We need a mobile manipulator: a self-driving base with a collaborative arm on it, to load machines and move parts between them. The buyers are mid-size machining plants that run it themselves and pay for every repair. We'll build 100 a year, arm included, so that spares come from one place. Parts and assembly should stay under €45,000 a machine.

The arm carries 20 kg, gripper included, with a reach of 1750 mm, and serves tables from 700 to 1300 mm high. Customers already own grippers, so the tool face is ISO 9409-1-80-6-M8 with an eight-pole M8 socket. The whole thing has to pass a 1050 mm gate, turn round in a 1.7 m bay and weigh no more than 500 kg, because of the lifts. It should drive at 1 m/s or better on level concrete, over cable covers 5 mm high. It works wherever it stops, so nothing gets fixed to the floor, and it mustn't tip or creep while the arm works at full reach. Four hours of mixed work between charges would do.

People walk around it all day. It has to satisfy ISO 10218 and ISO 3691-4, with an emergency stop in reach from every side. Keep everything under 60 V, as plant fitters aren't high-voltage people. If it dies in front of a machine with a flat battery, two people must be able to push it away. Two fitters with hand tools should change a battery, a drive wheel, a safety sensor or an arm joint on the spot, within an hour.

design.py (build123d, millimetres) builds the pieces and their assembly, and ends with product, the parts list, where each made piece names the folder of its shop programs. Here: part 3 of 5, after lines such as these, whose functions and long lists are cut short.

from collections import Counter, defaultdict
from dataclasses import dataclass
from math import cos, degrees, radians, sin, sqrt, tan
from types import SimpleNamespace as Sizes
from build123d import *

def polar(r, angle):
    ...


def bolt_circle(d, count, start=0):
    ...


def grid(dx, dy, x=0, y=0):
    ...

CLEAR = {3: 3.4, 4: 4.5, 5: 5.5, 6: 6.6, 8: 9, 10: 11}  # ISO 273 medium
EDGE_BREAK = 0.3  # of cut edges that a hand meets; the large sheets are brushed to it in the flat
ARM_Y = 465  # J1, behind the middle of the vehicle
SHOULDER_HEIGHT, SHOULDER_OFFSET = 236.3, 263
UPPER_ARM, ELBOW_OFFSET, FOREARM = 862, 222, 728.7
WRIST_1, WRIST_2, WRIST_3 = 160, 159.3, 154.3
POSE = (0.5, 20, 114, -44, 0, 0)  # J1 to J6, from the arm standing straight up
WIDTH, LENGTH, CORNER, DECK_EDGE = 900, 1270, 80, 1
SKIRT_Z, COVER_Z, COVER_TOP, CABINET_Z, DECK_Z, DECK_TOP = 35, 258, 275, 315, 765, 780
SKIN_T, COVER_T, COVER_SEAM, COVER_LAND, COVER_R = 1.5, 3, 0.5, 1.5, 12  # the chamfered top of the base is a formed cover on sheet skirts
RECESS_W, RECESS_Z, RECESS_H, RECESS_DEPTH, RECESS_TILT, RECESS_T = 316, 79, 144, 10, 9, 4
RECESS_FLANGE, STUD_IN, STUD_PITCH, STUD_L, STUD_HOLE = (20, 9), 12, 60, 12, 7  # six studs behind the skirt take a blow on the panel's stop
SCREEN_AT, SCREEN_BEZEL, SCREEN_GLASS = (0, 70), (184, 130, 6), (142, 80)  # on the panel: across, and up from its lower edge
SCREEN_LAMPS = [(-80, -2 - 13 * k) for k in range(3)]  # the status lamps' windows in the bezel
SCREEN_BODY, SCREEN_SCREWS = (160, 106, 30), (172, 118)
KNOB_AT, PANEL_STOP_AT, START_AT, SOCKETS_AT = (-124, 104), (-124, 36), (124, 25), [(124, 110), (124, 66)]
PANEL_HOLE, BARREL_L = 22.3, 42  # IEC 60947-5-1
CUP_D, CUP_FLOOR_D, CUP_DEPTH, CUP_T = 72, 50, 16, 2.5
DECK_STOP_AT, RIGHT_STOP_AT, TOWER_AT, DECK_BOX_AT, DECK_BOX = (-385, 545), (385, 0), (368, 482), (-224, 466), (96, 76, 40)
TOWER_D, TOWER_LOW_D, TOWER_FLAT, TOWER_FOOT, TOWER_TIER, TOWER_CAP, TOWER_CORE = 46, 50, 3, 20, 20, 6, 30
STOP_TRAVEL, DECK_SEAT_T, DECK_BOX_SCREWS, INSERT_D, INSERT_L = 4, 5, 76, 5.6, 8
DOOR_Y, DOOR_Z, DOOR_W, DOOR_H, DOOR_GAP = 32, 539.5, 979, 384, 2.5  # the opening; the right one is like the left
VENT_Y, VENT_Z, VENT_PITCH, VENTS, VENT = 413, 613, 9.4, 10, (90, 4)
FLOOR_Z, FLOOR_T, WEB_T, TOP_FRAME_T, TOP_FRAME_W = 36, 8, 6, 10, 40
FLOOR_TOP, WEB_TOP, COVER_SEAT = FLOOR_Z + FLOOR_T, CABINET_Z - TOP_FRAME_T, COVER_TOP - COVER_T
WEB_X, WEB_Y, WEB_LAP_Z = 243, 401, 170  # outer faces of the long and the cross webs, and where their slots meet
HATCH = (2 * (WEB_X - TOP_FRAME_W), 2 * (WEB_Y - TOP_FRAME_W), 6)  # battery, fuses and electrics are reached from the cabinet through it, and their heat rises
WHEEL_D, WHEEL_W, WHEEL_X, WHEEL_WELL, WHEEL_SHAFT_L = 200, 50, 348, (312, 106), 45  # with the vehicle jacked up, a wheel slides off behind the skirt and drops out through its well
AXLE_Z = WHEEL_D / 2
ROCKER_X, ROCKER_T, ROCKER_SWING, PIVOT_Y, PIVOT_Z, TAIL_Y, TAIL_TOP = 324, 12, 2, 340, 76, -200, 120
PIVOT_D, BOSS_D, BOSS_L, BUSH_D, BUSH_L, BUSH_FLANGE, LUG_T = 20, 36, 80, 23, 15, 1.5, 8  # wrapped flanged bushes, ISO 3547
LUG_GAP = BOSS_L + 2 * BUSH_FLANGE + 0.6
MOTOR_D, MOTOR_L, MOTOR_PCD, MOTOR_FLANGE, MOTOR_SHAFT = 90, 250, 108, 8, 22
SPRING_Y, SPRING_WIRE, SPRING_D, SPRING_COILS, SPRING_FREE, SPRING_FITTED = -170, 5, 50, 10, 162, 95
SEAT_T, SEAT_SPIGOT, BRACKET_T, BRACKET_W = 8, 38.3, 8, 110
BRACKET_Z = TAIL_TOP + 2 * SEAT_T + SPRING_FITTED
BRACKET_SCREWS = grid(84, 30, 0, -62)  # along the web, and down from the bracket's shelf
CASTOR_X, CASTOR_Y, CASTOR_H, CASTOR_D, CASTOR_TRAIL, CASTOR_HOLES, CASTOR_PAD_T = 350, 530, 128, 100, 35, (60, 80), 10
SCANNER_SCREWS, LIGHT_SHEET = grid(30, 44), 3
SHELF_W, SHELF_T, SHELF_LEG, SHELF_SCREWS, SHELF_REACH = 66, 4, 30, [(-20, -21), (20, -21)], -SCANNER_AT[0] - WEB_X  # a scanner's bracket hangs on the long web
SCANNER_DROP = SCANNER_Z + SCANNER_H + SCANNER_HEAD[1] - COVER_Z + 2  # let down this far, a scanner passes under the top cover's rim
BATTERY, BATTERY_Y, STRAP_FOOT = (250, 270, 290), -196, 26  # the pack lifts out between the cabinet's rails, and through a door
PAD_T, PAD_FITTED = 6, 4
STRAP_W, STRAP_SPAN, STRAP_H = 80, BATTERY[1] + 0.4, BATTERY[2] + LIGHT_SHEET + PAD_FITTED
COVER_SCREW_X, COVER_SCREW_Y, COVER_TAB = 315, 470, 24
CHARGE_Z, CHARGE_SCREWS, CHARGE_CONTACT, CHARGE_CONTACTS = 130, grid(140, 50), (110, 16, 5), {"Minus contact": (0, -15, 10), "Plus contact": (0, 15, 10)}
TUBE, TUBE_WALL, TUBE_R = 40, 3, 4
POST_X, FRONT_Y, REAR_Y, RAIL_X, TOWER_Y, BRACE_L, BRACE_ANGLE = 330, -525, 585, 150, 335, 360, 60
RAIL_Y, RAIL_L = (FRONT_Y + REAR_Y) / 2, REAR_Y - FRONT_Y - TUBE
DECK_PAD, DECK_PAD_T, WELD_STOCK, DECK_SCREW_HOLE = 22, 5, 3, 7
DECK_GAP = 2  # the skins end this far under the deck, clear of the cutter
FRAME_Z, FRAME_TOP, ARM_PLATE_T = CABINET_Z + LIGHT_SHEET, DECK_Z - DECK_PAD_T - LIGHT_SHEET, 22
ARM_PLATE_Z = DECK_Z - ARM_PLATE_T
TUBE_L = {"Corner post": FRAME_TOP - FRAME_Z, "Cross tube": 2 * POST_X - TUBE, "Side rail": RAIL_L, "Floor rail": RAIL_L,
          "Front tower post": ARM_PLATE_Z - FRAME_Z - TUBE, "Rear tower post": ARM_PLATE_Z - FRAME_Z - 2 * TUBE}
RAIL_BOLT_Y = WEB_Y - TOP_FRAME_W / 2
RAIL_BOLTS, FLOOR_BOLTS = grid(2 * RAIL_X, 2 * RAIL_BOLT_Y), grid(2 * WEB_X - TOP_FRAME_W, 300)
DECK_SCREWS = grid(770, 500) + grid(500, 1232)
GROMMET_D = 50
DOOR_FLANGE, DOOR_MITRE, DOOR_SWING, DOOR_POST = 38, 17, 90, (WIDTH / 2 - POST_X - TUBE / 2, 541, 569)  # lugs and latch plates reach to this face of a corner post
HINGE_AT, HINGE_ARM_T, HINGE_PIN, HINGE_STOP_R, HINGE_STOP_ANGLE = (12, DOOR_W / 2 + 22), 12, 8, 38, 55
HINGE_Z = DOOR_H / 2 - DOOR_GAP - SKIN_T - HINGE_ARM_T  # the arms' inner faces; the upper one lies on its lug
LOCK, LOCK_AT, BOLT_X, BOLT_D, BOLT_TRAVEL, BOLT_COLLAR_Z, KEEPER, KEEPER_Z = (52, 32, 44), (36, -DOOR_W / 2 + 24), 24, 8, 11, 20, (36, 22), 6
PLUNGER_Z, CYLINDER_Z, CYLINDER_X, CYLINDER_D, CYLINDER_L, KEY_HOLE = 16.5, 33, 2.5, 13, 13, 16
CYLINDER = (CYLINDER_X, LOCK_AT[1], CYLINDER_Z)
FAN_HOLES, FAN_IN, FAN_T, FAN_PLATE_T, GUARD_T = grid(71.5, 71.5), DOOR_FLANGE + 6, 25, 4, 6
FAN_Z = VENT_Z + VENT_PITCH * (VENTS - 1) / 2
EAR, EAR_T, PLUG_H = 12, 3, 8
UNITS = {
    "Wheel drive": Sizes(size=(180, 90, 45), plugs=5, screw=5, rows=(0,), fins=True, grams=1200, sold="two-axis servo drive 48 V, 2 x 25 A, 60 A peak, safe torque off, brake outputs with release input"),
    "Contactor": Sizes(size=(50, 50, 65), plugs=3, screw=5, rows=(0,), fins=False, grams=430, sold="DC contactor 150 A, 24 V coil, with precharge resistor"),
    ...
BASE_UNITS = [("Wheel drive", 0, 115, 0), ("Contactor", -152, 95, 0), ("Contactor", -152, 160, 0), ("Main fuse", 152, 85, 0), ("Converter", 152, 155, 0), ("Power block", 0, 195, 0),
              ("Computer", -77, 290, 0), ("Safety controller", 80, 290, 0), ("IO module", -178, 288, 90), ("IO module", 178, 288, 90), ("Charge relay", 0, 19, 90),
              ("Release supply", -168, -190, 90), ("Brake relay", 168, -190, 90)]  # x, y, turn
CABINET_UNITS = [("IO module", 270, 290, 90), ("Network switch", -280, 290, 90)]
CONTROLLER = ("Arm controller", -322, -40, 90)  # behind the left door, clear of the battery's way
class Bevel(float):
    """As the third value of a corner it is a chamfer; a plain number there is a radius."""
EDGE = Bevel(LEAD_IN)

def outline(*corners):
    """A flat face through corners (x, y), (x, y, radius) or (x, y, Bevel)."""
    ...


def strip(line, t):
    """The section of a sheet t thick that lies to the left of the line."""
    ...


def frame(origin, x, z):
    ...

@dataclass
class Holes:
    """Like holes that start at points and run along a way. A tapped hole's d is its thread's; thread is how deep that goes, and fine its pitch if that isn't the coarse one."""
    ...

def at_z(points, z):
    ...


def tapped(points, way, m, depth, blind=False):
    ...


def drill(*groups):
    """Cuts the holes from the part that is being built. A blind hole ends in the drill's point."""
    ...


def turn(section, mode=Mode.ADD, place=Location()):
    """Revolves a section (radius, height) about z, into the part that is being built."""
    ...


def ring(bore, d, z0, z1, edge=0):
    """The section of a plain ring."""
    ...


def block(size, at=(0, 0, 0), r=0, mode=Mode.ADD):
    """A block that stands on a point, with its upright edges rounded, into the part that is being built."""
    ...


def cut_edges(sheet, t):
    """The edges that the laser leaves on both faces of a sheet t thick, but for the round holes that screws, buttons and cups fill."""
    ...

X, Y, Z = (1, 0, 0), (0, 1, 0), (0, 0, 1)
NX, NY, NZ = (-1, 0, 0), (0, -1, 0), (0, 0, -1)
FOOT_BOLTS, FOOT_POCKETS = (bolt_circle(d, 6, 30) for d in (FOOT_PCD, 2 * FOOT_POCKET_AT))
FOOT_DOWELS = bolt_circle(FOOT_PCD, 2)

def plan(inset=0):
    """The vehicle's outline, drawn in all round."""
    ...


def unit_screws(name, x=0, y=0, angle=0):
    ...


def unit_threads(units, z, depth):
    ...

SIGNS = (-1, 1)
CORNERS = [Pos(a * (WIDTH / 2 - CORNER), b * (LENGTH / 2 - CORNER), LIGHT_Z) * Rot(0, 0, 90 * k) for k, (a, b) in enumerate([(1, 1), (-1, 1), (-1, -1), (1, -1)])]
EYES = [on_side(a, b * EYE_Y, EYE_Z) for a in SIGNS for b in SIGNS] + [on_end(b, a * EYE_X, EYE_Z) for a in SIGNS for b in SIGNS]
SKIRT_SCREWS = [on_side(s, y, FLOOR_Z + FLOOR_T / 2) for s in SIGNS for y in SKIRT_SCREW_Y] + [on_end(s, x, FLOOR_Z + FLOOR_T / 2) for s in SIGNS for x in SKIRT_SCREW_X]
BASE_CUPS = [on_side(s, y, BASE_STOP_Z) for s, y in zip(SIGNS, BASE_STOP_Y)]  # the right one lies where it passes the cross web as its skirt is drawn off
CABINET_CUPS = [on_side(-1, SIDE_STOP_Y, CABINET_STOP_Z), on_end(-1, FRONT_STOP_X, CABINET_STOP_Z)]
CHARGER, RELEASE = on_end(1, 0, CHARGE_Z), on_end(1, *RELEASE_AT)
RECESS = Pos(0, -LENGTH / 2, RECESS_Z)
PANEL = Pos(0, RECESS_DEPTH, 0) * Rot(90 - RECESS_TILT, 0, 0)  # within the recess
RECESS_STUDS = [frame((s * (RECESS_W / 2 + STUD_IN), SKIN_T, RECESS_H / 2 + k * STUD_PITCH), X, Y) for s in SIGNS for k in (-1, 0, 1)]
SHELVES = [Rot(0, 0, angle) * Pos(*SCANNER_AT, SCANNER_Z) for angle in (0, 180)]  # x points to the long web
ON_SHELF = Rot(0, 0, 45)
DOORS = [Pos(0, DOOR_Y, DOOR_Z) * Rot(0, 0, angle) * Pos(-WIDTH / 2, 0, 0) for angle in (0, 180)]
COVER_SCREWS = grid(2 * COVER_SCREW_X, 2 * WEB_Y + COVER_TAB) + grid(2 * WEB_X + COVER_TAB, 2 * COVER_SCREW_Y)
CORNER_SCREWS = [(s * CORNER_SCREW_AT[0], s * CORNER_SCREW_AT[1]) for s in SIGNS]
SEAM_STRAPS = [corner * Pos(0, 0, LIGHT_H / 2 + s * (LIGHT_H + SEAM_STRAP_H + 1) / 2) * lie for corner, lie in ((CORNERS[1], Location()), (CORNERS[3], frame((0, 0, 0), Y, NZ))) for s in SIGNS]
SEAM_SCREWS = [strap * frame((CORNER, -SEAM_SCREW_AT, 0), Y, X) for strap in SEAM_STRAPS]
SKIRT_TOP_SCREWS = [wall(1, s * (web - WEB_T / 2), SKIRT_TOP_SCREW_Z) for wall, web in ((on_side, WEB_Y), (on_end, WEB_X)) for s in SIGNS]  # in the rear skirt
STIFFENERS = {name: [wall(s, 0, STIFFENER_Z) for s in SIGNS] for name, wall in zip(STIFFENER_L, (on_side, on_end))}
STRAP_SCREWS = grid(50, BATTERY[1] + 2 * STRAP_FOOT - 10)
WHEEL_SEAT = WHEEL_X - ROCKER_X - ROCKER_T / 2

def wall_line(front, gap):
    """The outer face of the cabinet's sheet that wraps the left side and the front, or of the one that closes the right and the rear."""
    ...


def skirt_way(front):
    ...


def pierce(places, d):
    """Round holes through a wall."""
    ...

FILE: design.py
def make_control_recess():
    def wedge(grow):
        lean, back = tan(radians(RECESS_TILT)), RECESS_DEPTH + grow / cos(radians(RECESS_TILT))
        return Plane.YZ * outline((SKIN_T, -grow), (back - grow * lean, -grow), (back + (RECESS_H + grow) * lean, RECESS_H + grow), (SKIN_T, RECESS_H + grow))

    with BuildPart() as recess:
        extrude(wedge(RECESS_T), RECESS_W / 2 + RECESS_T, both=True)
        block((RECESS_W + 2 * RECESS_FLANGE[0], RECESS_T, RECESS_H + 2 * RECESS_FLANGE[1]), (0, SKIN_T + RECESS_T / 2, -RECESS_FLANGE[1]))
        drill(Holes([stud.position for stud in RECESS_STUDS], Y, STUD_HOLE, RECESS_T))
        extrude(wedge(0), RECESS_W / 2, both=True, mode=Mode.SUBTRACT)
        with BuildSketch(PANEL):
            with Locations(SCREEN_AT):
                Rectangle(SCREEN_BODY[0] + 1, SCREEN_BODY[1] + 1)
            with Locations(*grid(*SCREEN_SCREWS, *SCREEN_AT)):
                Circle(CLEAR[3] / 2)
            with Locations(KNOB_AT, PANEL_STOP_AT, START_AT, *SOCKETS_AT):
                Circle(PANEL_HOLE / 2 + 0.1)
        extrude(amount=-RECESS_T - 0.5, mode=Mode.SUBTRACT)
    return recess.part


def screen_holes():
    return [Holes(at_z(grid(*SCREEN_SCREWS), 0), Z, 3, 5.6, thread=5.6)]


def make_screen():
    with BuildPart() as screen:
        block(SCREEN_BEZEL, r=5)
        chamfer(screen.edges().group_by(Axis.Z)[-1], 2)
        block(SCREEN_BODY, (0, 0, -SCREEN_BODY[2]), r=2)
        block((*SCREEN_GLASS, 2), (0, 0, SCREEN_BEZEL[2] - 2), mode=Mode.SUBTRACT)
        drill(*screen_holes(), Holes(at_z(SCREEN_LAMPS, SCREEN_BEZEL[2]), NZ, 3, 1))
    return screen.part


def make_screen_glass():
    with BuildPart() as glass:
        block((*SCREEN_GLASS, 1.5), (0, 0, SCREEN_BEZEL[2] - 2))
    return glass.part


def barrel():
    """The M22 barrel and contact block that every panel device has behind its face."""
    turn(outline((0, -BARREL_L), (10, -BARREL_L, Bevel(1)), (10, -15), (11, -14), (11, 0), (0, 0)))


def make_panel_nut():
    with BuildPart() as nut:
        with BuildSketch():
            RegularPolygon(13.5, 6, major_radius=False)
            Circle(11, mode=Mode.SUBTRACT)
        extrude(amount=-5)
    return nut.part


def make_switch_body(travel):
    """The fixed part of a push button or of the main switch; the stem's collar has that much travel in it."""
    with BuildPart() as body:
        barrel()
        turn(ring(0, 29, 0, 4))
        turn(ring(0, 10.1, -4, 4), Mode.SUBTRACT)
        turn(ring(0, 14.1, -6 - travel, -4), Mode.SUBTRACT)
    return body.part


def make_stop_button():
    with BuildPart() as button:
        turn(outline((0, -6), (7, -6), (7, -4), (5, -4), (5, 8.5), (15, 8.5), (15, 4.5), (17, 4.5), (17, 12), (18.5, 13), (18.5, 24, 3), (0, 24)))
    return button.part


def make_release_button():
    with BuildPart() as button:
        turn(outline((0, -6), (7, -6), (7, -4), (5, -4), (5, 8.5), (14, 8.5), (14, 13, 2), (0, 13)))
    return button.part


def make_main_knob():
    with BuildPart() as knob:
        turn(outline((0, -6), (7, -6), (7, -4), (5, -4), (5, 4.5), (15, 4.5), (15, 1), (25, 1), (24, 18, 3), (0, 18)))
    return knob.part


def make_start_button():
    with BuildPart() as button:
        barrel()
        turn(outline((0, 0), (12.5, 0), (12.5, 3, Bevel(1.5)), (9, 3), (9, 1), (6, 1), (6, 3), (0, 3)))
    return button.part


def make_start_lamp():
    with BuildPart() as lamp:
        turn(ring(12, 18, 1, 3))
    return lamp.part


def make_service_socket():
    with BuildPart() as socket:
        barrel()
        block((32, 34, 4), r=3)
        turn(outline((0, 4), (13, 4), (12.5, 12, 1.5), (0, 12)))
        drill(Holes(at_z(bolt_circle(13, 3, 90), 12), NZ, 3.5, 5), Holes(at_z(grid(24, 26), 4), NZ, 3, 2))
    return socket.part


def stop_cup_section():
    r, floor, back = CUP_D / 2, CUP_FLOOR_D / 2, -CUP_DEPTH - CUP_T
    return outline((PANEL_HOLE / 2, back), (floor + 2, back), (r, -SKIN_T - 2), (r + 6, -SKIN_T - 2), (r + 6, -SKIN_T), (r + 1, -SKIN_T), (r + 1, 0), (r, 0), (floor, -CUP_DEPTH), (PANEL_HOLE / 2, -CUP_DEPTH))


def make_stop_cup():
    with BuildPart() as cup:
        turn(stop_cup_section())
    return cup.part


def charge_plate_holes():
    return [Holes(at_z(CHARGE_SCREWS, 0), Z, 4, 10, thread=10)]


def make_charge_plate():
    with BuildPart() as plate:
        block((160, 70, 14), r=6)
        turn(ring(0, 24, -16, 0))
        for at in CHARGE_CONTACTS.values():
            block(CHARGE_CONTACT, at, r=3, mode=Mode.SUBTRACT)
        drill(*charge_plate_holes())
    return plate.part


def make_charge_contact():
    with BuildPart() as contact:
        block(CHARGE_CONTACT, r=3)
    return contact.part


# ================================================================ cabinet
def tube_section():
    return RectangleRounded(TUBE, TUBE, TUBE_R) - RectangleRounded(TUBE - 2 * TUBE_WALL, TUBE - 2 * TUBE_WALL, TUBE_R - TUBE_WALL)


def frame_tube_holes(name):
    """Every tube is vented for welding. The floor rails take the bolts to the chassis, whose heads pass the upper wall."""
    top, wall = TUBE / 2, TUBE_WALL
    if name != "Floor rail":
        return [Holes([(0, top, 0)], NY, 4, wall)]
    return [Holes([(0, top, s * RAIL_BOLT_Y - RAIL_Y) for s in SIGNS], NY, 20, wall), Holes([(0, -top, s * RAIL_BOLT_Y - RAIL_Y) for s in SIGNS], Y, CLEAR[10], wall)]


def make_frame_tube(name):
    section = tube_section()
    with BuildPart() as tube:
        extrude(section, TUBE_L[name] / 2, both=True)
        drill(*frame_tube_holes(name))
    return tube.part


def make_brace():
    section = tube_section()
    with BuildPart() as brace:
        extrude(section, BRACE_L, both=True)
        split(bisect_by=Plane(Pos(0, 0, -BRACE_L / 2) * Rot(0, BRACE_ANGLE - 90, 0)))
        split(bisect_by=Plane(Pos(0, 0, BRACE_L / 2) * Rot(0, BRACE_ANGLE, 0)), keep=Keep.BOTTOM)
        drill(*frame_tube_holes("Brace"))
    return brace.part


def cabinet_floor_holes():
    return unit_threads([*CABINET_UNITS, CONTROLLER], FRAME_Z, LIGHT_SHEET)


def make_cabinet_floor(finished=True):
    with BuildPart() as floor:
        with BuildSketch(Plane.XY.offset(CABINET_Z)):
            add(plan(SKIN_T + 0.1))
            with Locations(*RAIL_BOLTS, *FLOOR_BOLTS):
                Circle(CLEAR[10] / 2, mode=Mode.SUBTRACT)
            RectangleRounded(*HATCH, mode=Mode.SUBTRACT)
        extrude(amount=LIGHT_SHEET)
        if finished:
            chamfer(cut_edges(floor, LIGHT_SHEET), EDGE_BREAK)
            drill(*cabinet_floor_holes())
    return floor.part


def cabinet_rim_holes():
    return [Holes(at_z(DECK_SCREWS, FRAME_TOP + LIGHT_SHEET), NZ, DECK_SCREW_HOLE, LIGHT_SHEET)]

def make_cabinet_rim(drilled=True):
    x, front, y, notch, back = POST_X - 10, FRONT_Y + 10, REAR_Y - 10, RAIL_X + TUBE / 2 + 12, REAR_Y + TUBE / 2 + 2
    with BuildPart() as rim:
        with BuildSketch(Plane.XY.offset(FRAME_TOP)):
            add(plan(SKIN_T + 0.1))
            add(outline((-x, front, 5), (x, front, 5), (x, y, 5), (notch, y, 5), (notch, back, 5), (-notch, back, 5), (-notch, y, 5), (-x, y, 5)), mode=Mode.SUBTRACT)
            with Locations(DECK_STOP_AT, RIGHT_STOP_AT, TOWER_AT):
                Circle(17, mode=Mode.SUBTRACT)
        extrude(amount=LIGHT_SHEET)
        drill(*cabinet_rim_holes() * drilled)
    return rim.part


def deck_pad_holes():
    return [Holes([(0, 0, 0)], NZ, DECK_SCREW_HOLE, DECK_PAD_T)]


def make_deck_pad(machined=True):
    with BuildPart() as pad:
        block((DECK_PAD, DECK_PAD, DECK_PAD_T + (0 if machined else WELD_STOCK)), (0, 0, -DECK_PAD_T), r=2)
        drill(*deck_pad_holes() * machined)
    return pad.part


def arm_plate_holes():
    return [tapped([(x, y + ARM_Y, DECK_Z) for x, y in FOOT_BOLTS], NZ, 10, ARM_PLATE_T)]


def make_arm_plate(machined=True):
    t = ARM_PLATE_T + (0 if machined else WELD_STOCK)
    with BuildPart() as plate:
        block((2 * RAIL_X + TUBE + 16, REAR_Y - TOWER_Y + TUBE, t), (0, (REAR_Y + TOWER_Y) / 2, ARM_PLATE_Z), r=4)
        drill(Holes([(0, ARM_Y, ARM_PLATE_Z)], Z, GROMMET_D, t), *arm_plate_holes() * machined)
    return plate.part


def make_skin(front, brushed=True):
    with BuildPart() as skin:
        extrude(Pos(0, 0, CABINET_Z) * strip(wall_line(front, 0.05), SKIN_T), DECK_Z - DECK_GAP - CABINET_Z)
        with Locations((0, DOOR_Y, DOOR_Z)):
            Box(2 * WIDTH, DOOR_W, DOOR_H, mode=Mode.SUBTRACT)
        pierce(CABINET_CUPS, CUP_D + 2.3)
        pierce([RELEASE], PANEL_HOLE)
        if brushed:  # the two upright ends are welded and dressed flush
            chamfer([edge for edge in cut_edges(skin, SKIN_T) if edge.bounding_box().size.Z < DOOR_H + 1], EDGE_BREAK)
    return skin.part


def make_door(keyhole, brushed=True):
    """x points into the cabinet. The upper and lower edges are folded in to stiffen it, and mitred to swing past the skin."""
    y, z, r = DOOR_W / 2 - DOOR_GAP, DOOR_H / 2 - DOOR_GAP, 2 * SKIN_T
    with BuildPart() as door:
        extrude(Plane.XZ * strip([(DOOR_FLANGE, z), (0, z, r), (0, -z, r), (DOOR_FLANGE, -z)], SKIN_T), y, both=True)
        for s in SIGNS:
            extrude(outline((r, s * y), (DOOR_FLANGE, s * y), (DOOR_FLANGE, s * (y - DOOR_MITRE))), DOOR_H, both=True, mode=Mode.SUBTRACT)
        with BuildSketch(Plane.YZ):
            with Locations((0, FAN_Z - DOOR_Z)), GridLocations(2 * VENT_Y, VENT_PITCH, 2, VENTS):
                SlotOverall(*VENT)
        extrude(amount=SKIN_T, mode=Mode.SUBTRACT)
        if brushed:
            chamfer(cut_edges(door, SKIN_T), EDGE_BREAK)
        if keyhole:
            drill(Holes([(0, *CYLINDER[1:])], X, KEY_HOLE, SKIN_T))
    return door.part


HINGE_SCREWS = [(0, 0), polar(HINGE_STOP_R, HINGE_STOP_ANGLE)]  # the pivot, and the stop that runs in the lug's slot


def hinge_arm_holes():
    return [tapped(at_z(HINGE_SCREWS, HINGE_ARM_T / 2), NZ, 6, HINGE_ARM_T)]


def make_hinge_arm(drilled=True):
    """A swan neck about its pivot, whose foot is welded along the door's flange. The skin's edge swings into its throat."""
    face, throat, back = 2 * SKIN_T - HINGE_AT[0], 27.5, 47
    with BuildPart() as arm:
        extrude(outline((face, face, 8), (throat, face, 3), (throat, -throat, 12), (face, -throat), (face, -110), (9, -110), (back, -38, 20), (back, 12, 20), (24, 48, 9), (face, 5, 8)), HINGE_ARM_T / 2, both=True)
        drill(*hinge_arm_holes() * drilled)
    return arm.part


def hinge_lug_holes():
    return [Holes([(0, 0, LUG_T / 2)], NZ, HINGE_PIN + 0.2, LUG_T, reamed=True)]


def make_hinge_lug(drilled=True):
    """It spans from the skin to the corner post. The slot's end stops the open door."""
    skin, post, play = SKIN_T - HINGE_AT[0], [(DOOR_POST[0] - HINGE_AT[0], y - HINGE_AT[1]) for y in DOOR_POST[1:]], 0.3
    end = HINGE_STOP_ANGLE - DOOR_SWING + degrees(play / HINGE_STOP_R)
    track = Edge.make_three_point_arc(*[polar(HINGE_STOP_R, angle) for angle in (end, 0, HINGE_STOP_ANGLE + 3)])
    with BuildPart() as lug:
        with BuildSketch():
            add(outline((skin, -18), (24, -40, 10), (52, -28, 15), *post, (12, post[1][1], 10), (skin, 11)))
            SlotArc(track, HINGE_PIN + 2 * play, mode=Mode.SUBTRACT)
        extrude(amount=LUG_T / 2, both=True)
        drill(*hinge_lug_holes() * drilled)
    return lug.part


def make_shoulder_screw():
    """ISO 7379, 8 x 10 with M6; the shoulder stands on z = 0."""
    r = HINGE_PIN / 2
    with BuildPart() as screw:
        turn(outline((0, -11), (3, -11, Bevel(0.6)), (3, -2.6), (2.3, -2.6), (2.3, 0), (r, 0), (r, 10), (6.5, 10), (6.5, 15.5, EDGE), (0, 15.5)))
        with BuildSketch(Plane.XY.offset(15.5)):
            RegularPolygon(2, 6, major_radius=False)
        extrude(amount=-3.3, mode=Mode.SUBTRACT)
    return screw.part


LATCH_SCREWS = [(LOCK_AT[0] + x, LOCK_AT[1] - 23) for x in (-16, 0, 16)]


def latch_plate_holes():
    return [tapped(at_z(LATCH_SCREWS, 0), NZ, 3, LIGHT_SHEET)]


def make_latch_plate(drilled=True):
    edge, (post, near, far) = -DOOR_W / 2 - 2, DOOR_POST
    with BuildPart() as plate:
        extrude(outline((SKIN_T, edge - 26), (post, -far), (post, -near), (66, LOCK_AT[1] + 18, 3), (8, LOCK_AT[1] + 18, 3), (8, edge), (SKIN_T, edge)), -LIGHT_SHEET)
        drill(*latch_plate_holes() * drilled)
    return plate.part


def cylinder_section(play=0):
    r, collar, end = CYLINDER_D / 2 + play, CYLINDER_L - 2 - play, CYLINDER_L + play
    return outline((0, 0), (r, 0), (r, collar), (r + 1.5, collar), (r + 1.5, end), (0, end))


def make_lock_cylinder():
    with BuildPart() as cylinder:
        turn(cylinder_section())
        block((2, 8, CYLINDER_L - 2), mode=Mode.SUBTRACT)
    return cylinder.part


def make_door_lock():
    x, y = LOCK_AT
    with BuildPart() as lock:
        block(LOCK, (x, y, 0), r=2)
        block((LOCK[0] - 6, 18, EAR_T), (x, y - 21, 0), r=2)
        block((KEEPER[0] + 2, KEEPER[1] + 4, LIGHT_SHEET + 4), (KEEPER[0] / 2 + 1, y, KEEPER_Z - 2), mode=Mode.SUBTRACT)
        turn(ring(0, BOLT_D + 0.1, 0, BOLT_COLLAR_Z), Mode.SUBTRACT, Pos(BOLT_X, y))
        turn(ring(0, BOLT_D + 4.1, BOLT_COLLAR_Z, BOLT_COLLAR_Z + 3 + BOLT_TRAVEL), Mode.SUBTRACT, Pos(BOLT_X, y))
        turn(ring(0, 8, SKIN_T, 12), place=frame((0, y, PLUNGER_Z), Y, X))
        turn(ring(0, CYLINDER_D + 6, 0, CYLINDER_L - 3), place=frame(CYLINDER, Y, X))
        turn(cylinder_section(0.05), Mode.SUBTRACT, frame(CYLINDER, Y, X))
        with BuildSketch(), Locations(*LATCH_SCREWS):  # slots, to set the door flush
            SlotCenterToCenter(3, CLEAR[3])
        extrude(amount=EAR_T, mode=Mode.SUBTRACT)
    return lock.part


def make_lock_bolt():
    with BuildPart() as bolt:
        turn(ring(0, BOLT_D, 0.5, BOLT_COLLAR_Z))
        chamfer(bolt.edges().sort_by(Axis.Z)[0], 1)
        turn(ring(0, BOLT_D + 4, BOLT_COLLAR_Z, BOLT_COLLAR_Z + 3))
    return bolt.part


def make_door_keeper():
    reach, half = KEEPER[0], KEEPER[1] / 2
    with BuildPart() as keeper:
        extrude(outline((SKIN_T, -half), (reach, -half, 6), (reach, half, 6), (SKIN_T, half)), LIGHT_SHEET)
        drill(Holes([(BOLT_X - 0.6, 0, 0)], Z, BOLT_D + 2, LIGHT_SHEET))
    return keeper.part


def fan_plate_holes():
    return [tapped(at_z(FAN_HOLES, 0), NZ, 4, FAN_PLATE_T)]


def grille():
    """Cuts slots over the fan's wheel that no finger passes."""
    for y in range(-30, 31, 12):
        block((2 * round(sqrt(37 ** 2 - y ** 2)), 8, 2 * GUARD_T), (0, y, -GUARD_T), r=3, mode=Mode.SUBTRACT)


def make_fan_plate(drilled=True):
    with BuildPart() as plate:
        extrude(outline((-46, -46, 5), (46, -46, 5), (46, FRAME_TOP - FAN_Z), (-46, FRAME_TOP - FAN_Z)), -FAN_PLATE_T)
        grille()
        drill(*fan_plate_holes() * drilled)
    return plate.part


def make_finger_guard():
    with BuildPart() as guard:
        block((80, 80, GUARD_T), r=4)
        turn(ring(0, 78, 0, GUARD_T - 2), Mode.SUBTRACT)
        grille()
        drill(Holes(at_z(FAN_HOLES, 0), Z, CLEAR[4], GUARD_T))
    return guard.part


def make_fan():
    with BuildPart() as fan:
        block((80, 80, FAN_T), r=4)
        turn(ring(32, 76, 0, FAN_T), Mode.SUBTRACT)
        with Locations((0, 0, FAN_T / 2)), PolarLocations(26.5, 7):
            Box(25, 20, 1.2, rotation=(50, 0, 0))
        drill(Holes(at_z(FAN_HOLES, 0), Z, CLEAR[4], FAN_T))
    return fan.part


def make_grommet():
    with BuildPart() as bush:
        turn(outline((GROMMET_D / 2 - 2, -7), (GROMMET_D / 2 + 0.02, -7, Bevel(1)), (GROMMET_D / 2 + 0.02, 0), (GROMMET_D / 2 + 3, 0), (GROMMET_D / 2 + 3, 2, 1), (GROMMET_D / 2 - 2, 2, 1.5)))
    return bush.part


def deck_holes():
    t, (x, y) = DECK_TOP - DECK_Z, DECK_BOX_AT
    return [Holes(at_z(DECK_SCREWS, DECK_Z), Z, 6, 12, blind=True, thread=10), Holes([(a, b + ARM_Y, DECK_Z) for a, b in FOOT_BOLTS], Z, CLEAR[10], t),
            Holes([(a, b + ARM_Y, DECK_Z) for a, b in FOOT_DOWELS], Z, 8, t, reamed=True), Holes([(x + s * DECK_BOX_SCREWS / 2, y, DECK_Z) for s in SIGNS], Z, CLEAR[4], t)]


def deck_bores():
    """Place, diameter and depth from below: the cable's way to the arm, and the panel devices' holes with room for their nuts."""
    t, devices = DECK_TOP - DECK_Z, (DECK_STOP_AT, RIGHT_STOP_AT, TOWER_AT, DECK_BOX_AT)
    return [((0, ARM_Y), GROMMET_D, t), *[(p, 44, t - DECK_SEAT_T) for p in devices], *[(p, PANEL_HOLE, t) for p in devices]]


def make_deck():
    with BuildPart() as deck:
        extrude(Pos(0, 0, DECK_Z) * plan(), DECK_TOP - DECK_Z)
        chamfer(deck.edges().group_by(Axis.Z)[-1], DECK_EDGE)
        chamfer(deck.edges().group_by(Axis.Z)[0], EDGE_BREAK)
        drill(*deck_holes(), *[Holes([(*p, DECK_Z)], Z, d, depth) for p, d, depth in deck_bores()])
    return deck.part


def make_threaded_insert():
    with BuildPart() as insert:
        turn(ring(4, INSERT_D + 0.04, 0, INSERT_L))
    return insert.part


def make_deck_box():
    """It covers the wireless antenna"""
    with BuildPart() as box:
        block(DECK_BOX, r=2)
        chamfer(box.edges().group_by(Axis.Z)[-1], 0.8)
        block((DECK_BOX[0] - 5, DECK_BOX[1] - 5, DECK_BOX[2] - 2.5), r=2, mode=Mode.SUBTRACT)
        for s in SIGNS:
            block((15, 12, DECK_BOX[2] - 1), (s * (DECK_BOX_SCREWS / 2 + 1.5), 0, 0), r=1)
            drill(Holes([(s * DECK_BOX_SCREWS / 2, 0, 0)], Z, INSERT_D, INSERT_L + 4))
    return box.part


def make_antenna():
    with BuildPart() as puck:
        barrel()
        turn(outline((0, 0), (26, 0), (24, 26, 8), (0, 26)))
    return puck.part


def tower_facet(d):
    """The flat that runs up the tower's front."""
    return Plane((0, TOWER_FLAT - d / 2, 0), z_dir=Y)


def make_tower_base():
    with BuildPart() as base:
        barrel()
        turn(outline((0, 0), (30, 0), (30, 5), (26, 8), (26, TOWER_FOOT, 2), (0, TOWER_FOOT)))
        turn(ring(0, TOWER_CORE, TOWER_FOOT, TOWER_FOOT + 3 * TOWER_TIER))  # the column of LEDs
        split(bisect_by=tower_facet(TOWER_LOW_D))
    return base.part


def make_tower_tier(d):
    r = d / 2
    with BuildPart() as lens:
        turn(outline((TOWER_CORE / 2, 0), (r + 1.5, 0), (r + 1.5, 3), (r, 4), (r, TOWER_TIER), (TOWER_CORE / 2, TOWER_TIER)))
        split(bisect_by=tower_facet(d))
    return lens.part


def make_tower_cap():
    with BuildPart() as cap:
        turn(outline((0, 0), (TOWER_D / 2 + 2, 0), (TOWER_D / 2 + 5, TOWER_CAP - 2), (TOWER_D / 2 + 5, TOWER_CAP, 1), (0, TOWER_CAP)))
        split(bisect_by=tower_facet(TOWER_D + 10))
    return cap.part


# ================================================================ putting it together
PLACES, BODIES, SCREWS = defaultdict(list), defaultdict(list, vehicle=[]), {}
JOINS, JOINTS, STOPS, COUPLES, DRIVES, SPRINGS, CABLES, WHEELS = [], [], [], [], [], [], [], []
HERE, FLIP = Location(), Rot(180, 0, 0)


def point(place, *at):
    return [round(v, 4) for v in (place * Pos(*at or (0, 0, 0))).position]


def heading(place, way=Z):
    return [round(v, 7) for v in (place * Pos(*way)).position - place.position]


def join(kind, copies, *others):
    JOINS.extend([a, b, kind] for a in copies for group in others for b in group)


def joint(name, on, moves, place, kind="hinge", **more):
    JOINTS.append({"name": name, "type": kind, "on": on, "moves": moves, "at": point(place), "axis": heading(place), **more})


class Bench:
    """Notes the copies of one assembly, step by step. Places and ways are given in the bench's frame."""

    def __init__(self, place=HERE, body="vehicle", steps=None):
        self.place, self.body, self.steps = place, body, [] if steps is None else steps

    def at(self, place=HERE, body=None):
        """The same assembly, seen from a frame within this one."""
        return Bench(self.place * place, body or self.body, self.steps)

    def copies(self, name, *places, body=None):
        names = []
        for place in places or [HERE]:
            PLACES[name].append(self.place * place)
            names.append(f"{name}-{len(PLACES[name])}")
        BODIES[body or self.body] += names
        return names

    def step(self, names, way=Z, travel=60, **more):
        if "path" in more:
            more["path"] = [heading(self.place, move) for move in more["path"]]
        self.steps.append({"put": names, **(more or {"from": heading(self.place, way), "travel": travel})})
        return names

    def put(self, name, *places, way=Z, travel=60, body=None, **more):
        return self.step(self.copies(name, *places, body=body), way, travel, **more)

    def screws(self, m, length, points, way=Z, standard="ISO4762", **more):
        """Screws whose heads bear at the points and look along the way."""
        name = f"{ {'ISO4762': 'Cap', 'ISO10642': 'Countersunk', 'ISO7380': 'Button'}[standard]} screw M{m}x{length}"
        SCREWS[name] = {"bought": f"{standard} M{m}x{length}"}
        return self.put(name, *[Location(Plane(p, z_dir=way)) for p in points], way=way, travel=length + 2 * m + 10, **more)

    def mount(self, name, other, way=Z, travel=200, **more):
        """Brings in what was built aside on another bench."""
        self.steps.append({"group": name, "steps": other.steps})
        self.step([f"@{name}"], way, travel, **more)


def cable(d, *stops, finish="black rubber"):
    """A cable through stops (body, point), or plain points on the vehicle. Its corners are bends of three diameters' radius."""
    stops = [s if isinstance(s[0], str) else ("vehicle", s) for s in stops]
    points = [Vector(*p) for _, p in stops]
    ways = [(b - a).normalized() for a, b in zip(points, points[1:])]
    through = [(stops[0][0], points[0], ways[0])]
    for (body, _), p, a, b in zip(stops[1:], points[1:], ways, ways[1:]):
        reach = 3.02 * d * tan(radians(a.get_angle(b)) / 2)
        through += [(body, p - a * reach, a), (body, p + b * reach, b)] if reach > 0.5 else [(body, p, b)]
    through.append((stops[-1][0], points[-1], ways[-1]))
    CABLES.append({"d": d, "finish": finish, "through": [[body, [round(v, 2) for v in p], [round(v, 4) for v in w]] for body, p, w in through]})


# ---------------------------------------------------------------- panel devices
def panel_nut(bench, t, *onward):
    bench.put("Panel nut", Pos(0, 0, -t), path=[(0, 0, -BARREL_L), *onward])
    return bench.place


def fit_button(bench, kind, name, t, *onward):
    body, button = bench.copies(f"{kind} switch"), bench.copies(f"{kind} button", body=name)
    bench.step(body + button)
    joint(name, "vehicle", name, bench.place, "slide", range=[-STOP_TRAVEL, 0], holds_by=body + button)
    STOPS.extend({"joint": name, "at": end, "between": button + body} for end in (-STOP_TRAVEL, 0))
    return panel_nut(bench, t, *onward)


def weld_cup(bench, wall, *onward):
    """TIG welded into the sheet all round, dressed flush and coated with it."""
    join("weld", bench.put("Stop cup", path=[(0, 0, -55), *onward]), wall)


def fit_cupped_stop(bench, name, *onward):
    return fit_button(bench.at(Pos(0, 0, -CUP_DEPTH)), "Stop", name, CUP_T, *onward)


def fit_unit(bench, z, name, x, y, angle, **way):
    m = UNITS[name].screw
    bench.put(name, Pos(x, y, z) * Rot(0, 0, angle), travel=300, **way)
    bench.screws(m, 2 * m, at_z(unit_screws(name, x, y, angle), z + EAR_T), **way)


DEVICES = {}  # the frames of the panel devices, for their cables


# ---------------------------------------------------------------- base
def weld_chassis(bench):
    """MIG fillet welds, in a jig."""
    floor = bench.put("Floor plate")
    join("weld", bench.put("Battery tray", Pos(0, BATTERY_Y, FLOOR_TOP)), floor)
    join("weld", bench.put("Pivot lug", *[frame((a * ROCKER_X + b * (LUG_GAP + LUG_T) / 2, PIVOT_Y, PIVOT_Z), Y, X) for a in SIGNS for b in SIGNS]), floor)
    long = bench.put("Long web", *[frame((x, 0, 0), Y, X) for x in (-WEB_X, WEB_X - WEB_T)])
    cross = bench.put("Cross web", *[frame((0, y, 0), X, NY) for y in (WEB_T - WEB_Y, WEB_Y)], travel=300)
    join("weld", long + cross, floor)
    join("weld", long, cross)
    for a in SIGNS:
        for b in SIGNS:
            pad = bench.put("Castor pad", frame((0, 0, CASTOR_H + CASTOR_PAD_T / 2), (a, 0, 0), (0, 0, a * b)), travel=200)
            join("weld", pad, [long[a > 0], cross[b > 0]])
    for x, y in COVER_SCREWS:
        join("weld", bench.put("Cover tab", Pos(x, y, COVER_SEAT)), [cross[y > 0] if abs(x) == COVER_SCREW_X else long[x > 0]])
    for x, y in CORNER_SCREWS:
        join("weld", bench.put("Corner tab", Pos(x, y, COVER_SEAT) * Rot(0, 0, 180 * (y > 0))), [cross[y > 0]])
    join("weld", bench.put("Top frame"), long, cross)


def fit_castor(bench, name):
    axle = frame((0, CASTOR_TRAIL, CASTOR_D / 2), Y, X)
    wheel = bench.copies("Castor wheel", axle, body=f"{name} wheel")
    bench.step(bench.copies("Castor plate") + bench.copies("Castor fork", body=f"{name} fork") + wheel, NZ, 170)
    bench.screws(8, 12, at_z(grid(*CASTOR_HOLES), CASTOR_H - 4), NZ)
    joint(f"{name} swivel", "vehicle", f"{name} fork", bench.place * Pos(0, 0, CASTOR_H - 10))
    joint(f"{name} wheel", f"{name} fork", f"{name} wheel", bench.place * axle)
    WHEELS.append([f"{name} wheel", *wheel])


def fit_drive(bench, side, name):
    rocker_body, wheel_body = f"{name} rocker", f"{name} wheel"
    pivot = frame((side * ROCKER_X, PIVOT_Y, PIVOT_Z), Y, (side, 0, 0))
    seat = Pos(side * ROCKER_X, SPRING_Y, TAIL_TOP)

    aside = Bench(body=rocker_body)
    rocker, boss, low_seat = aside.put("Rocker", frame((side * ROCKER_X, 0, AXLE_Z), Y, X)), aside.put("Rocker boss", pivot, way=X), aside.put("Spring seat", seat)
    join("weld", boss + low_seat, rocker)
    for end in (HERE, FLIP):
        join("press", aside.at(pivot * end).put("Pivot bush", Pos(0, 0, BOSS_L / 2)), boss)
    bench.mount(rocker_body, aside, travel=300)
    pin = bench.at(pivot).put("Pivot pin", Pos(0, 0, LUG_GAP / 2 + LUG_T), travel=120)
    join("snap", bench.at(pivot).put("Pivot circlip", Pos(0, 0, -LUG_GAP / 2 - LUG_T - 0.2), way=NZ, travel=10), pin)

    wall = Pos(side * WEB_X, SPRING_Y, BRACKET_Z) * Rot(0, 0, 90 - 90 * side)
    aside = Bench()
    bracket, high_seat = aside.put("Spring bracket", wall), aside.put("Spring seat", Pos(side * ROCKER_X, SPRING_Y, BRACKET_Z) * FLIP, way=NZ)
    join("weld", high_seat, bracket)
    spring = bench.put("Wheel spring", seat * Pos(0, 0, SEAT_T))
    bench.mount(f"{name} spring bracket", aside)
    bench.at(wall).screws(6, 14, [(BRACKET_T, y, z) for y, z in BRACKET_SCREWS], X)
    SPRINGS.append({"copy": spring[0], "from": [rocker_body, point(seat, 0, 0, SEAT_T)], "to": ["vehicle", point(seat, 0, 0, SEAT_T + SPRING_FITTED)]})
    joint(rocker_body, "vehicle", rocker_body, frame(pivot.position, Y, NX), range=[-ROCKER_SWING, ROCKER_SWING])  # sills and dips of 12 mm, changes of grade of 2 degrees
    STOPS.extend([{"joint": rocker_body, "at": -ROCKER_SWING, "between": rocker + ["Floor plate-1"]}, {"joint": rocker_body, "at": ROCKER_SWING, "between": low_seat + high_seat}])

    axle = bench.at(frame((side * (ROCKER_X + ROCKER_T / 2), 0, AXLE_Z), Y, (side, 0, 0)), rocker_body)
    motor = axle.step(axle.copies("Wheel motor") + axle.copies("Wheel shaft", body=wheel_body), travel=MOTOR_L + 130)
    axle.screws(6, 20, at_z(bolt_circle(MOTOR_PCD, 6), MOTOR_FLANGE))
    hub = axle.at(Pos(0, 0, WHEEL_SEAT), wheel_body)
    WHEELS.append([wheel_body, *hub.put("Drive wheel", travel=110)])
    hub.put("Wheel washer", Pos(0, 0, WHEEL_W))
    hub.screws(8, 20, [(0, 0, WHEEL_W + 3)])
    joint(wheel_body, rocker_body, wheel_body, frame(axle.place.position, Y, X))
    DRIVES.append({"joint": wheel_body, "by": motor, "rated": 43, "peak": 130, "speed": 690, "brake": True})  # 2.4 N m x 20 x 0.9; 1.2 m/s


def fit_scanner(bench, name):
    """On its bracket it slides in under the top cover's rim, and rises through its opening."""
    aside = Bench(bench.place)
    aside.put("Scanner bracket")
    aside.put("Scanner", ON_SHELF)
    aside.at(ON_SHELF).screws(4, 10, at_z(SCANNER_SCREWS, -SHELF_T), NZ)
    bench.mount(name, aside, path=[(0, 0, -SCANNER_DROP), (0, -150, 0)])
    bench.screws(5, 10, [(SHELF_REACH - SHELF_T, y, z) for y, z in SHELF_SCREWS], NX)


def fit_control_panel(bench):
    bench.put("Control recess", RECESS, way=Y)
    bench.put("Flange nut", *[RECESS * stud * Pos(0, 0, RECESS_T) for stud in RECESS_STUDS], way=Y)
    panel = bench.at(RECESS * PANEL)
    screen = panel.at(Pos(*SCREEN_AT))
    screen.step(screen.copies("Screen") + screen.copies("Screen glass"))
    screen.screws(3, 8, at_z(grid(*SCREEN_SCREWS), -RECESS_T), NZ)
    DEVICES["screen"] = screen.place * Pos(0, 0, BARREL_L - SCREEN_BODY[2])
    DEVICES["panel stop"] = fit_button(panel.at(Pos(*PANEL_STOP_AT)), "Stop", "panel stop", RECESS_T)
    knob, start = panel.at(Pos(*KNOB_AT)), panel.at(Pos(*START_AT))
    switch = knob.step(knob.copies("Main switch") + knob.copies("Main knob", body="main knob"))
    joint("main knob", "vehicle", "main knob", knob.place, holds_by=switch)
    DEVICES["main switch"] = panel_nut(knob, RECESS_T)
    start.step(start.copies("Start button") + start.copies("Start lamp"))
    DEVICES["start"] = panel_nut(start, RECESS_T)
    for name, at in zip(("Charge socket", "Service socket"), SOCKETS_AT):
        panel.put(name, Pos(*at))
        DEVICES[name.lower()] = panel_nut(panel.at(Pos(*at)), RECESS_T)


def fit_skirt(bench, front):
    """Its devices' leads end in plugs, with slack to draw it off."""
    def own(places):
        return [p for p in places if p.z_axis.direction.dot(Vector(skirt_way(front))) > 0]

    name, aside = "Front skirt" if front else "Rear skirt", Bench()
    skirt, cup = aside.put(name), aside.at(own(BASE_CUPS)[0])
    weld_cup(cup, skirt)
    if front:
        for strap in SEAM_STRAPS:
            join("weld", aside.at(strap).put("Seam strap", way=(-1, -1, 0)), skirt)
        join("weld", skirt, aside.put("Weld stud", *[RECESS * stud for stud in RECESS_STUDS], way=Y))  # by capacitor discharge, which leaves the face unmarked
    for stiffener, places in STIFFENERS.items():
        join("glue", aside.at(own(places)[0]).put(stiffener, frame((0, 0, -SKIN_T), NZ, NX), way=NZ), skirt)
    for corner in CORNERS[1:] if front else CORNERS[:1]:
        light = aside.at(corner).put("Corner light", way=(-1, -1, 0))
        join("glue", light, skirt, aside.at(corner).put("LED strip", way=(-1, -1, 0)))
    for eye in own(EYES):
        join("glue", aside.at(eye).put("Proximity sensor", way=NZ), skirt)
    stop = "left base stop" if front else "right base stop"
    DEVICES[stop] = fit_cupped_stop(cup, stop)
    if front:
        fit_control_panel(aside)
    else:
        plate = aside.at(CHARGER)
        carrier, contacts = plate.copies("Charge plate"), [plate.copies(pole, Pos(*at))[0] for pole, at in CHARGE_CONTACTS.items()]
        plate.step(carrier + contacts)
        join("glue", contacts, carrier)  # they come potted in
        plate.screws(4, 10, at_z(CHARGE_SCREWS, -SKIN_T), NZ)
    bench.mount(name.lower(), aside, skirt_way(front), 400)
    for screw in own(SKIRT_SCREWS):
        bench.at(screw).screws(4, 10, [(0, 0, 0)], standard="ISO7380")
    for screw in own(SKIRT_TOP_SCREWS) + SEAM_SCREWS * front:
        bench.at(screw).screws(3, 8, [(0, 0, 0)], standard="ISO7380")


def build_base(bench):
    weld_chassis(bench)
    for a, side in zip(SIGNS, ("left", "right")):
        fit_drive(bench, a, side)
        for b, end in zip(SIGNS, ("front", "rear")):
            fit_castor(bench.at(Pos(a * CASTOR_X, b * CASTOR_Y)), f"{end} {side} castor")
    for unit in BASE_UNITS:
        fit_unit(bench, FLOOR_TOP, *unit)
    bench.put("Top cover", travel=100)
    bench.screws(4, 8, at_z(COVER_SCREWS + CORNER_SCREWS, COVER_TOP), standard="ISO7380")


def close_base(bench):
    """Scanners and skirts go on under the fitted cabinet, by the ways that they come off for service."""
    for place, name in zip(SHELVES, ("front scanner", "rear scanner")):
        fit_scanner(bench.at(place), name)
    fit_skirt(bench, False)
    fit_skirt(bench, True)
    join("glue", bench.put("Bumper", Pos(0, 0, SKIRT_Z), in_place="wound"), ["Front skirt-1", "Rear skirt-1"])  # on reclosable tape, so that it peels off the screws


# ---------------------------------------------------------------- cabinet
def weld_cabinet(bench):
    """MIG welds on the tubes; the sheets are stitched on by TIG and dressed flush."""
    def post(name, x, y, foot):
        return bench.put(name, Pos(x, y, foot + TUBE_L[name] / 2))

    def cross(y, top):
        return bench.put("Cross tube", frame((0, y, top - TUBE / 2), Z, X), travel=450)

    def rail(name, x, top):
        return bench.put(name, frame((x, RAIL_Y, top - TUBE / 2), NX if name == "Floor rail" else X, Y))

    low = FRAME_Z + TUBE
    floor, front, rear = bench.put("Cabinet floor"), cross(FRONT_Y, low), cross(REAR_Y, low)
    join("weld", front + rear, floor)
    towers, props = [], []
    for x in (-RAIL_X, RAIL_X):
        sill, tower, prop = rail("Floor rail", x, low), post("Front tower post", x, TOWER_Y, low), post("Rear tower post", x, REAR_Y, low)
        run, rise = polar(BRACE_L / 2, BRACE_ANGLE)
        brace = bench.put("Brace", frame((x, TOWER_Y - TUBE / 2 - run, low + rise), (0, rise, -run), (0, run, rise)), way=(0, -1, 1))
        join("weld", sill, floor, front, rear, tower, brace)
        join("weld", brace, tower)
        join("weld", prop, rear)
        towers, props = towers + tower, props + prop
    posts = {(a, b): post("Corner post", a * POST_X, REAR_Y if b > 0 else FRONT_Y, FRAME_Z) for a in SIGNS for b in SIGNS}
    front_top, rear_top = cross(FRONT_Y, FRAME_TOP), cross(REAR_Y, ARM_PLATE_Z)
    sides = {a: rail("Side rail", a * POST_X, FRAME_TOP) for a in SIGNS}
    for (a, b), corner in posts.items():
        join("weld", corner, floor, sides[a], front + front_top if b < 0 else rear + rear_top)
    join("weld", props, rear_top)
    join("weld", bench.put("Arm plate"), towers, rear_top)
    rim = bench.put("Cabinet rim")
    join("weld", rim, front_top, *sides.values())
    join("weld", bench.put("Deck pad", *[Pos(*p, DECK_Z) for p in DECK_SCREWS]), rim)
    skins = [bench.put(name, travel=460) for name in ("Front skin", "Rear skin")]
    join("weld", skins[0], skins[1])
    for a, skin, place in zip(SIGNS, skins, DOORS):
        join("weld", skin, floor, rim)
        side = bench.at(place)
        lugs = side.put("Hinge lug", *[Pos(*HINGE_AT, z) for z in (HINGE_Z - LUG_T / 2, 1 + LUG_T / 2 - HINGE_Z)], path=[(0, -120, 0), OUT_OF_DOOR])
        join("weld", lugs, skin, posts[a, -a])
        join("weld", side.put("Latch plate", path=[(0, 120, 0), OUT_OF_DOOR]), skin, posts[a, a])
        join("weld", side.put("Fan plate", FAN_SEAT, path=[(0, 0, -60), OUT_OF_DOOR]), rim)
    for place in CABINET_CUPS:
        weld_cup(bench.at(place), skins[0], *FROM_CUP)


OUT_OF_DOOR, OUT_OF_TOP = (-200, 0, 0), (0, 0, 480)
FROM_CUP = [(-120, -20, 0), (0, 0, -170), (0, 200, 0)]  # past the corner post, and out at the top
FAN_SEAT = frame((FAN_IN, -VENT_Y, FAN_Z - DOOR_Z), NY, NX)

def fit_door(bench, name, piece):
    fan = bench.at(FAN_SEAT)
    fan.put("Fan")
    fan.put("Finger guard", Pos(0, 0, FAN_T))
    fan.screws(4, 35, at_z(FAN_HOLES, FAN_T + GUARD_T))
    slide, bolt_at = f"{name} bolt", Pos(BOLT_X, LOCK_AT[1])
    lock, bolt = bench.copies("Door lock"), bench.copies("Lock bolt", bolt_at, body=slide)
    key, key_at = f"{name} key", frame(CYLINDER, Y, X)
    cylinder = bench.copies("Lock cylinder", key_at, body=key)
    joint(key, "vehicle", key, bench.place * key_at * Pos(0, 0, CYLINDER_L / 2), holds_by=lock + cylinder)
    bench.step(lock + bolt + cylinder, path=[(0, 0, 5), (0, 80, 0), OUT_OF_DOOR])
    bench.screws(3, 6, at_z(LATCH_SCREWS, EAR_T), path=[(0, 0, LOCK[2] + 6), (0, 80, 0), OUT_OF_DOOR])
    joint(slide, "vehicle", slide, bench.place * bolt_at * Pos(0, 0, BOLT_COLLAR_Z), "slide", range=[0, BOLT_TRAVEL], holds_by=lock + bolt)
    STOPS.extend({"joint": slide, "at": end, "between": bolt + lock} for end in (0, BOLT_TRAVEL))
    aside, pin = Bench(bench.place, name), bench.place * Pos(*HINGE_AT) * FLIP
    door = aside.put(piece)
    for s in SIGNS:
        join("weld", aside.put("Hinge arm", Pos(*HINGE_AT, s * (HINGE_Z + HINGE_ARM_T / 2)), way=X), door)
    keeper = aside.put("Door keeper", Pos(0, LOCK_AT[1], KEEPER_Z), way=X)
    join("weld", keeper, door)
    bench.mount(name, aside, aside={bolt[0]: [0, 0, BOLT_TRAVEL]}, turn={"at": point(pin), "axis": heading(pin), "angle": 80}, path=[(0, -60, 0), OUT_OF_DOOR])
    for s in SIGNS:
        for p in HINGE_SCREWS:  # they go in while the door stands open; the way given is the one that a shut door leaves
            seat = bench.place * Pos(*HINGE_AT) * frame((*p, s * HINGE_Z), X, (0, 0, -s))
            x, y, _ = seat.position
            way = [seat.position, *[Vector(*at, FAN_Z) for at in ((x, y), (0.6 * x, 0.8 * y), (0.6 * x, ARM_Y), (0, ARM_Y))], Vector(0, ARM_Y, DECK_TOP + 150)]
            screw = Bench(body=name, steps=bench.steps).put("Shoulder screw", seat, path=[tuple(b - a) for a, b in zip(way, way[1:])])
    joint(name, "vehicle", name, pin, range=[0, DOOR_SWING], holds_by=bolt + keeper, after={slide: BOLT_TRAVEL})
    upper_lug = f"Hinge lug-{2 * len(PLACES['Door lock']) - 1}"
    STOPS.extend([{"joint": name, "at": 0, "between": door + lock}, {"joint": name, "at": DOOR_SWING, "between": screw + [upper_lug]}])


def fit_deck(bench):
    aside = Bench()
    deck = aside.put("Deck")
    join("press", aside.put("Grommet", Pos(0, ARM_Y, DECK_TOP)), deck)
    join("press", aside.put("Foot dowel", *[Pos(x, y + ARM_Y, DECK_Z) for x, y in FOOT_DOWELS]), deck)
    DEVICES["deck stop"] = fit_button(aside.at(Pos(*DECK_STOP_AT, DECK_TOP)), "Stop", "deck stop", DECK_SEAT_T)
    DEVICES["right deck stop"] = fit_button(aside.at(Pos(*RIGHT_STOP_AT, DECK_TOP)), "Stop", "right deck stop", DECK_SEAT_T)
    tower, box = aside.at(Pos(*TOWER_AT, DECK_TOP)), aside.at(Pos(*DECK_BOX_AT, DECK_TOP))
    column = tower.copies("Tower base")
    tiers = [tower.copies(f"Tower {name}", Pos(0, 0, TOWER_FOOT + k * TOWER_TIER))[0] for k, name in enumerate(("green", "amber", "red", "cap"))]
    tower.step(column + tiers)
    box.put("Antenna")
    DEVICES["tower"], DEVICES["antenna"] = panel_nut(tower, DECK_SEAT_T), panel_nut(box, DECK_SEAT_T)
    hood = Bench(box.place)
    join("press", hood.put("Deck box"), hood.put("Threaded insert", *[Pos(s * DECK_BOX_SCREWS / 2, 0, 0) for s in SIGNS], way=NZ))  # melted in
    box.mount("deck box", hood)
    box.screws(4, 20, [(s * DECK_BOX_SCREWS / 2, 0, DECK_Z - DECK_TOP) for s in SIGNS], NZ)
    bench.mount("deck", aside)
    for x, y in DECK_SCREWS:  # from below, through the doors' openings
        bench.screws(6, 16, [(x, y, FRAME_TOP)], NZ, path=[(0, 0, -100), (0, -y, 0), (x, 0, 0)])


def fit_battery(bench):
    """It comes in through the right door and is let down between the rails by its handles."""
    pack, way = bench.at(Pos(0, BATTERY_Y, FLOOR_TOP)), [(0, 0, 325), (700, 0, 0)]
    pack.put("Battery", Pos(0, 0, LIGHT_SHEET), path=way)
    aside = Bench(pack.place)
    join("glue", aside.put("Battery strap"), aside.put("Battery pad", Pos(0, 0, STRAP_H - PAD_T), way=NZ, travel=STRAP_H))
    pack.mount("battery strap", aside, path=way)
    pack.screws(6, 10, at_z(STRAP_SCREWS, LIGHT_SHEET), path=[(0, 0, DECK_TOP)])


def build_cabinet(bench):
    aside = Bench()
    weld_cabinet(aside)
    bench.mount("cabinet", aside)
    bench.screws(10, 16, at_z(RAIL_BOLTS, FRAME_Z + TUBE_WALL), path=[(0, 0, 60), (55, 0, 0), (0, -90, 0), OUT_OF_TOP])
    bench.put("Floor washer", *[Pos(*p, FRAME_Z) for p in FLOOR_BOLTS], path=[OUT_OF_TOP])
    bench.screws(10, 16, at_z(FLOOR_BOLTS, FRAME_Z + 2), path=[OUT_OF_TOP])
    fit_battery(bench)
    for unit in CABINET_UNITS:
        fit_unit(bench, FRAME_Z, *unit)
    fit_unit(bench, FRAME_Z, *CONTROLLER, path=[(0, 0, 45), (-260, 0, 0)])
    for place, name in zip(CABINET_CUPS, ("side stop", "front stop")):
        DEVICES[name] = fit_cupped_stop(bench.at(place), name, *FROM_CUP)
    DEVICES["brake release"] = fit_button(bench.at(RELEASE), "Release", "brake release", SKIN_T, (0, 0, -80), (0, 250, 0))
    fit_deck(bench)
    for place, name, piece in zip(DOORS, ("left door", "right door"), ("Door", "Service door")):
        fit_door(bench.at(place), name, piece)


# ---------------------------------------------------------------- arm
FOOT = Pos(0, ARM_Y, DECK_TOP)
SHOULDER = FOOT * Pos(0, 0, SHOULDER_HEIGHT) * Rot(0, 0, POSE[0])
UPPER = SHOULDER * Pos(SHOULDER_OFFSET, 0, 0) * Rot(POSE[1], 0, 0)
FORE = UPPER * Pos(-ELBOW_OFFSET, 0, UPPER_ARM) * Rot(POSE[2], 0, 0)
HAND_1 = FORE * Pos(WRIST_1, 0, FOREARM) * Rot(POSE[3], 0, 0)
HAND_2 = HAND_1 * Pos(0, 0, WRIST_2) * Rot(0, 0, POSE[4])
COUNTERPART_AT = FORE * frame((0, 0, 0), Z, NX)
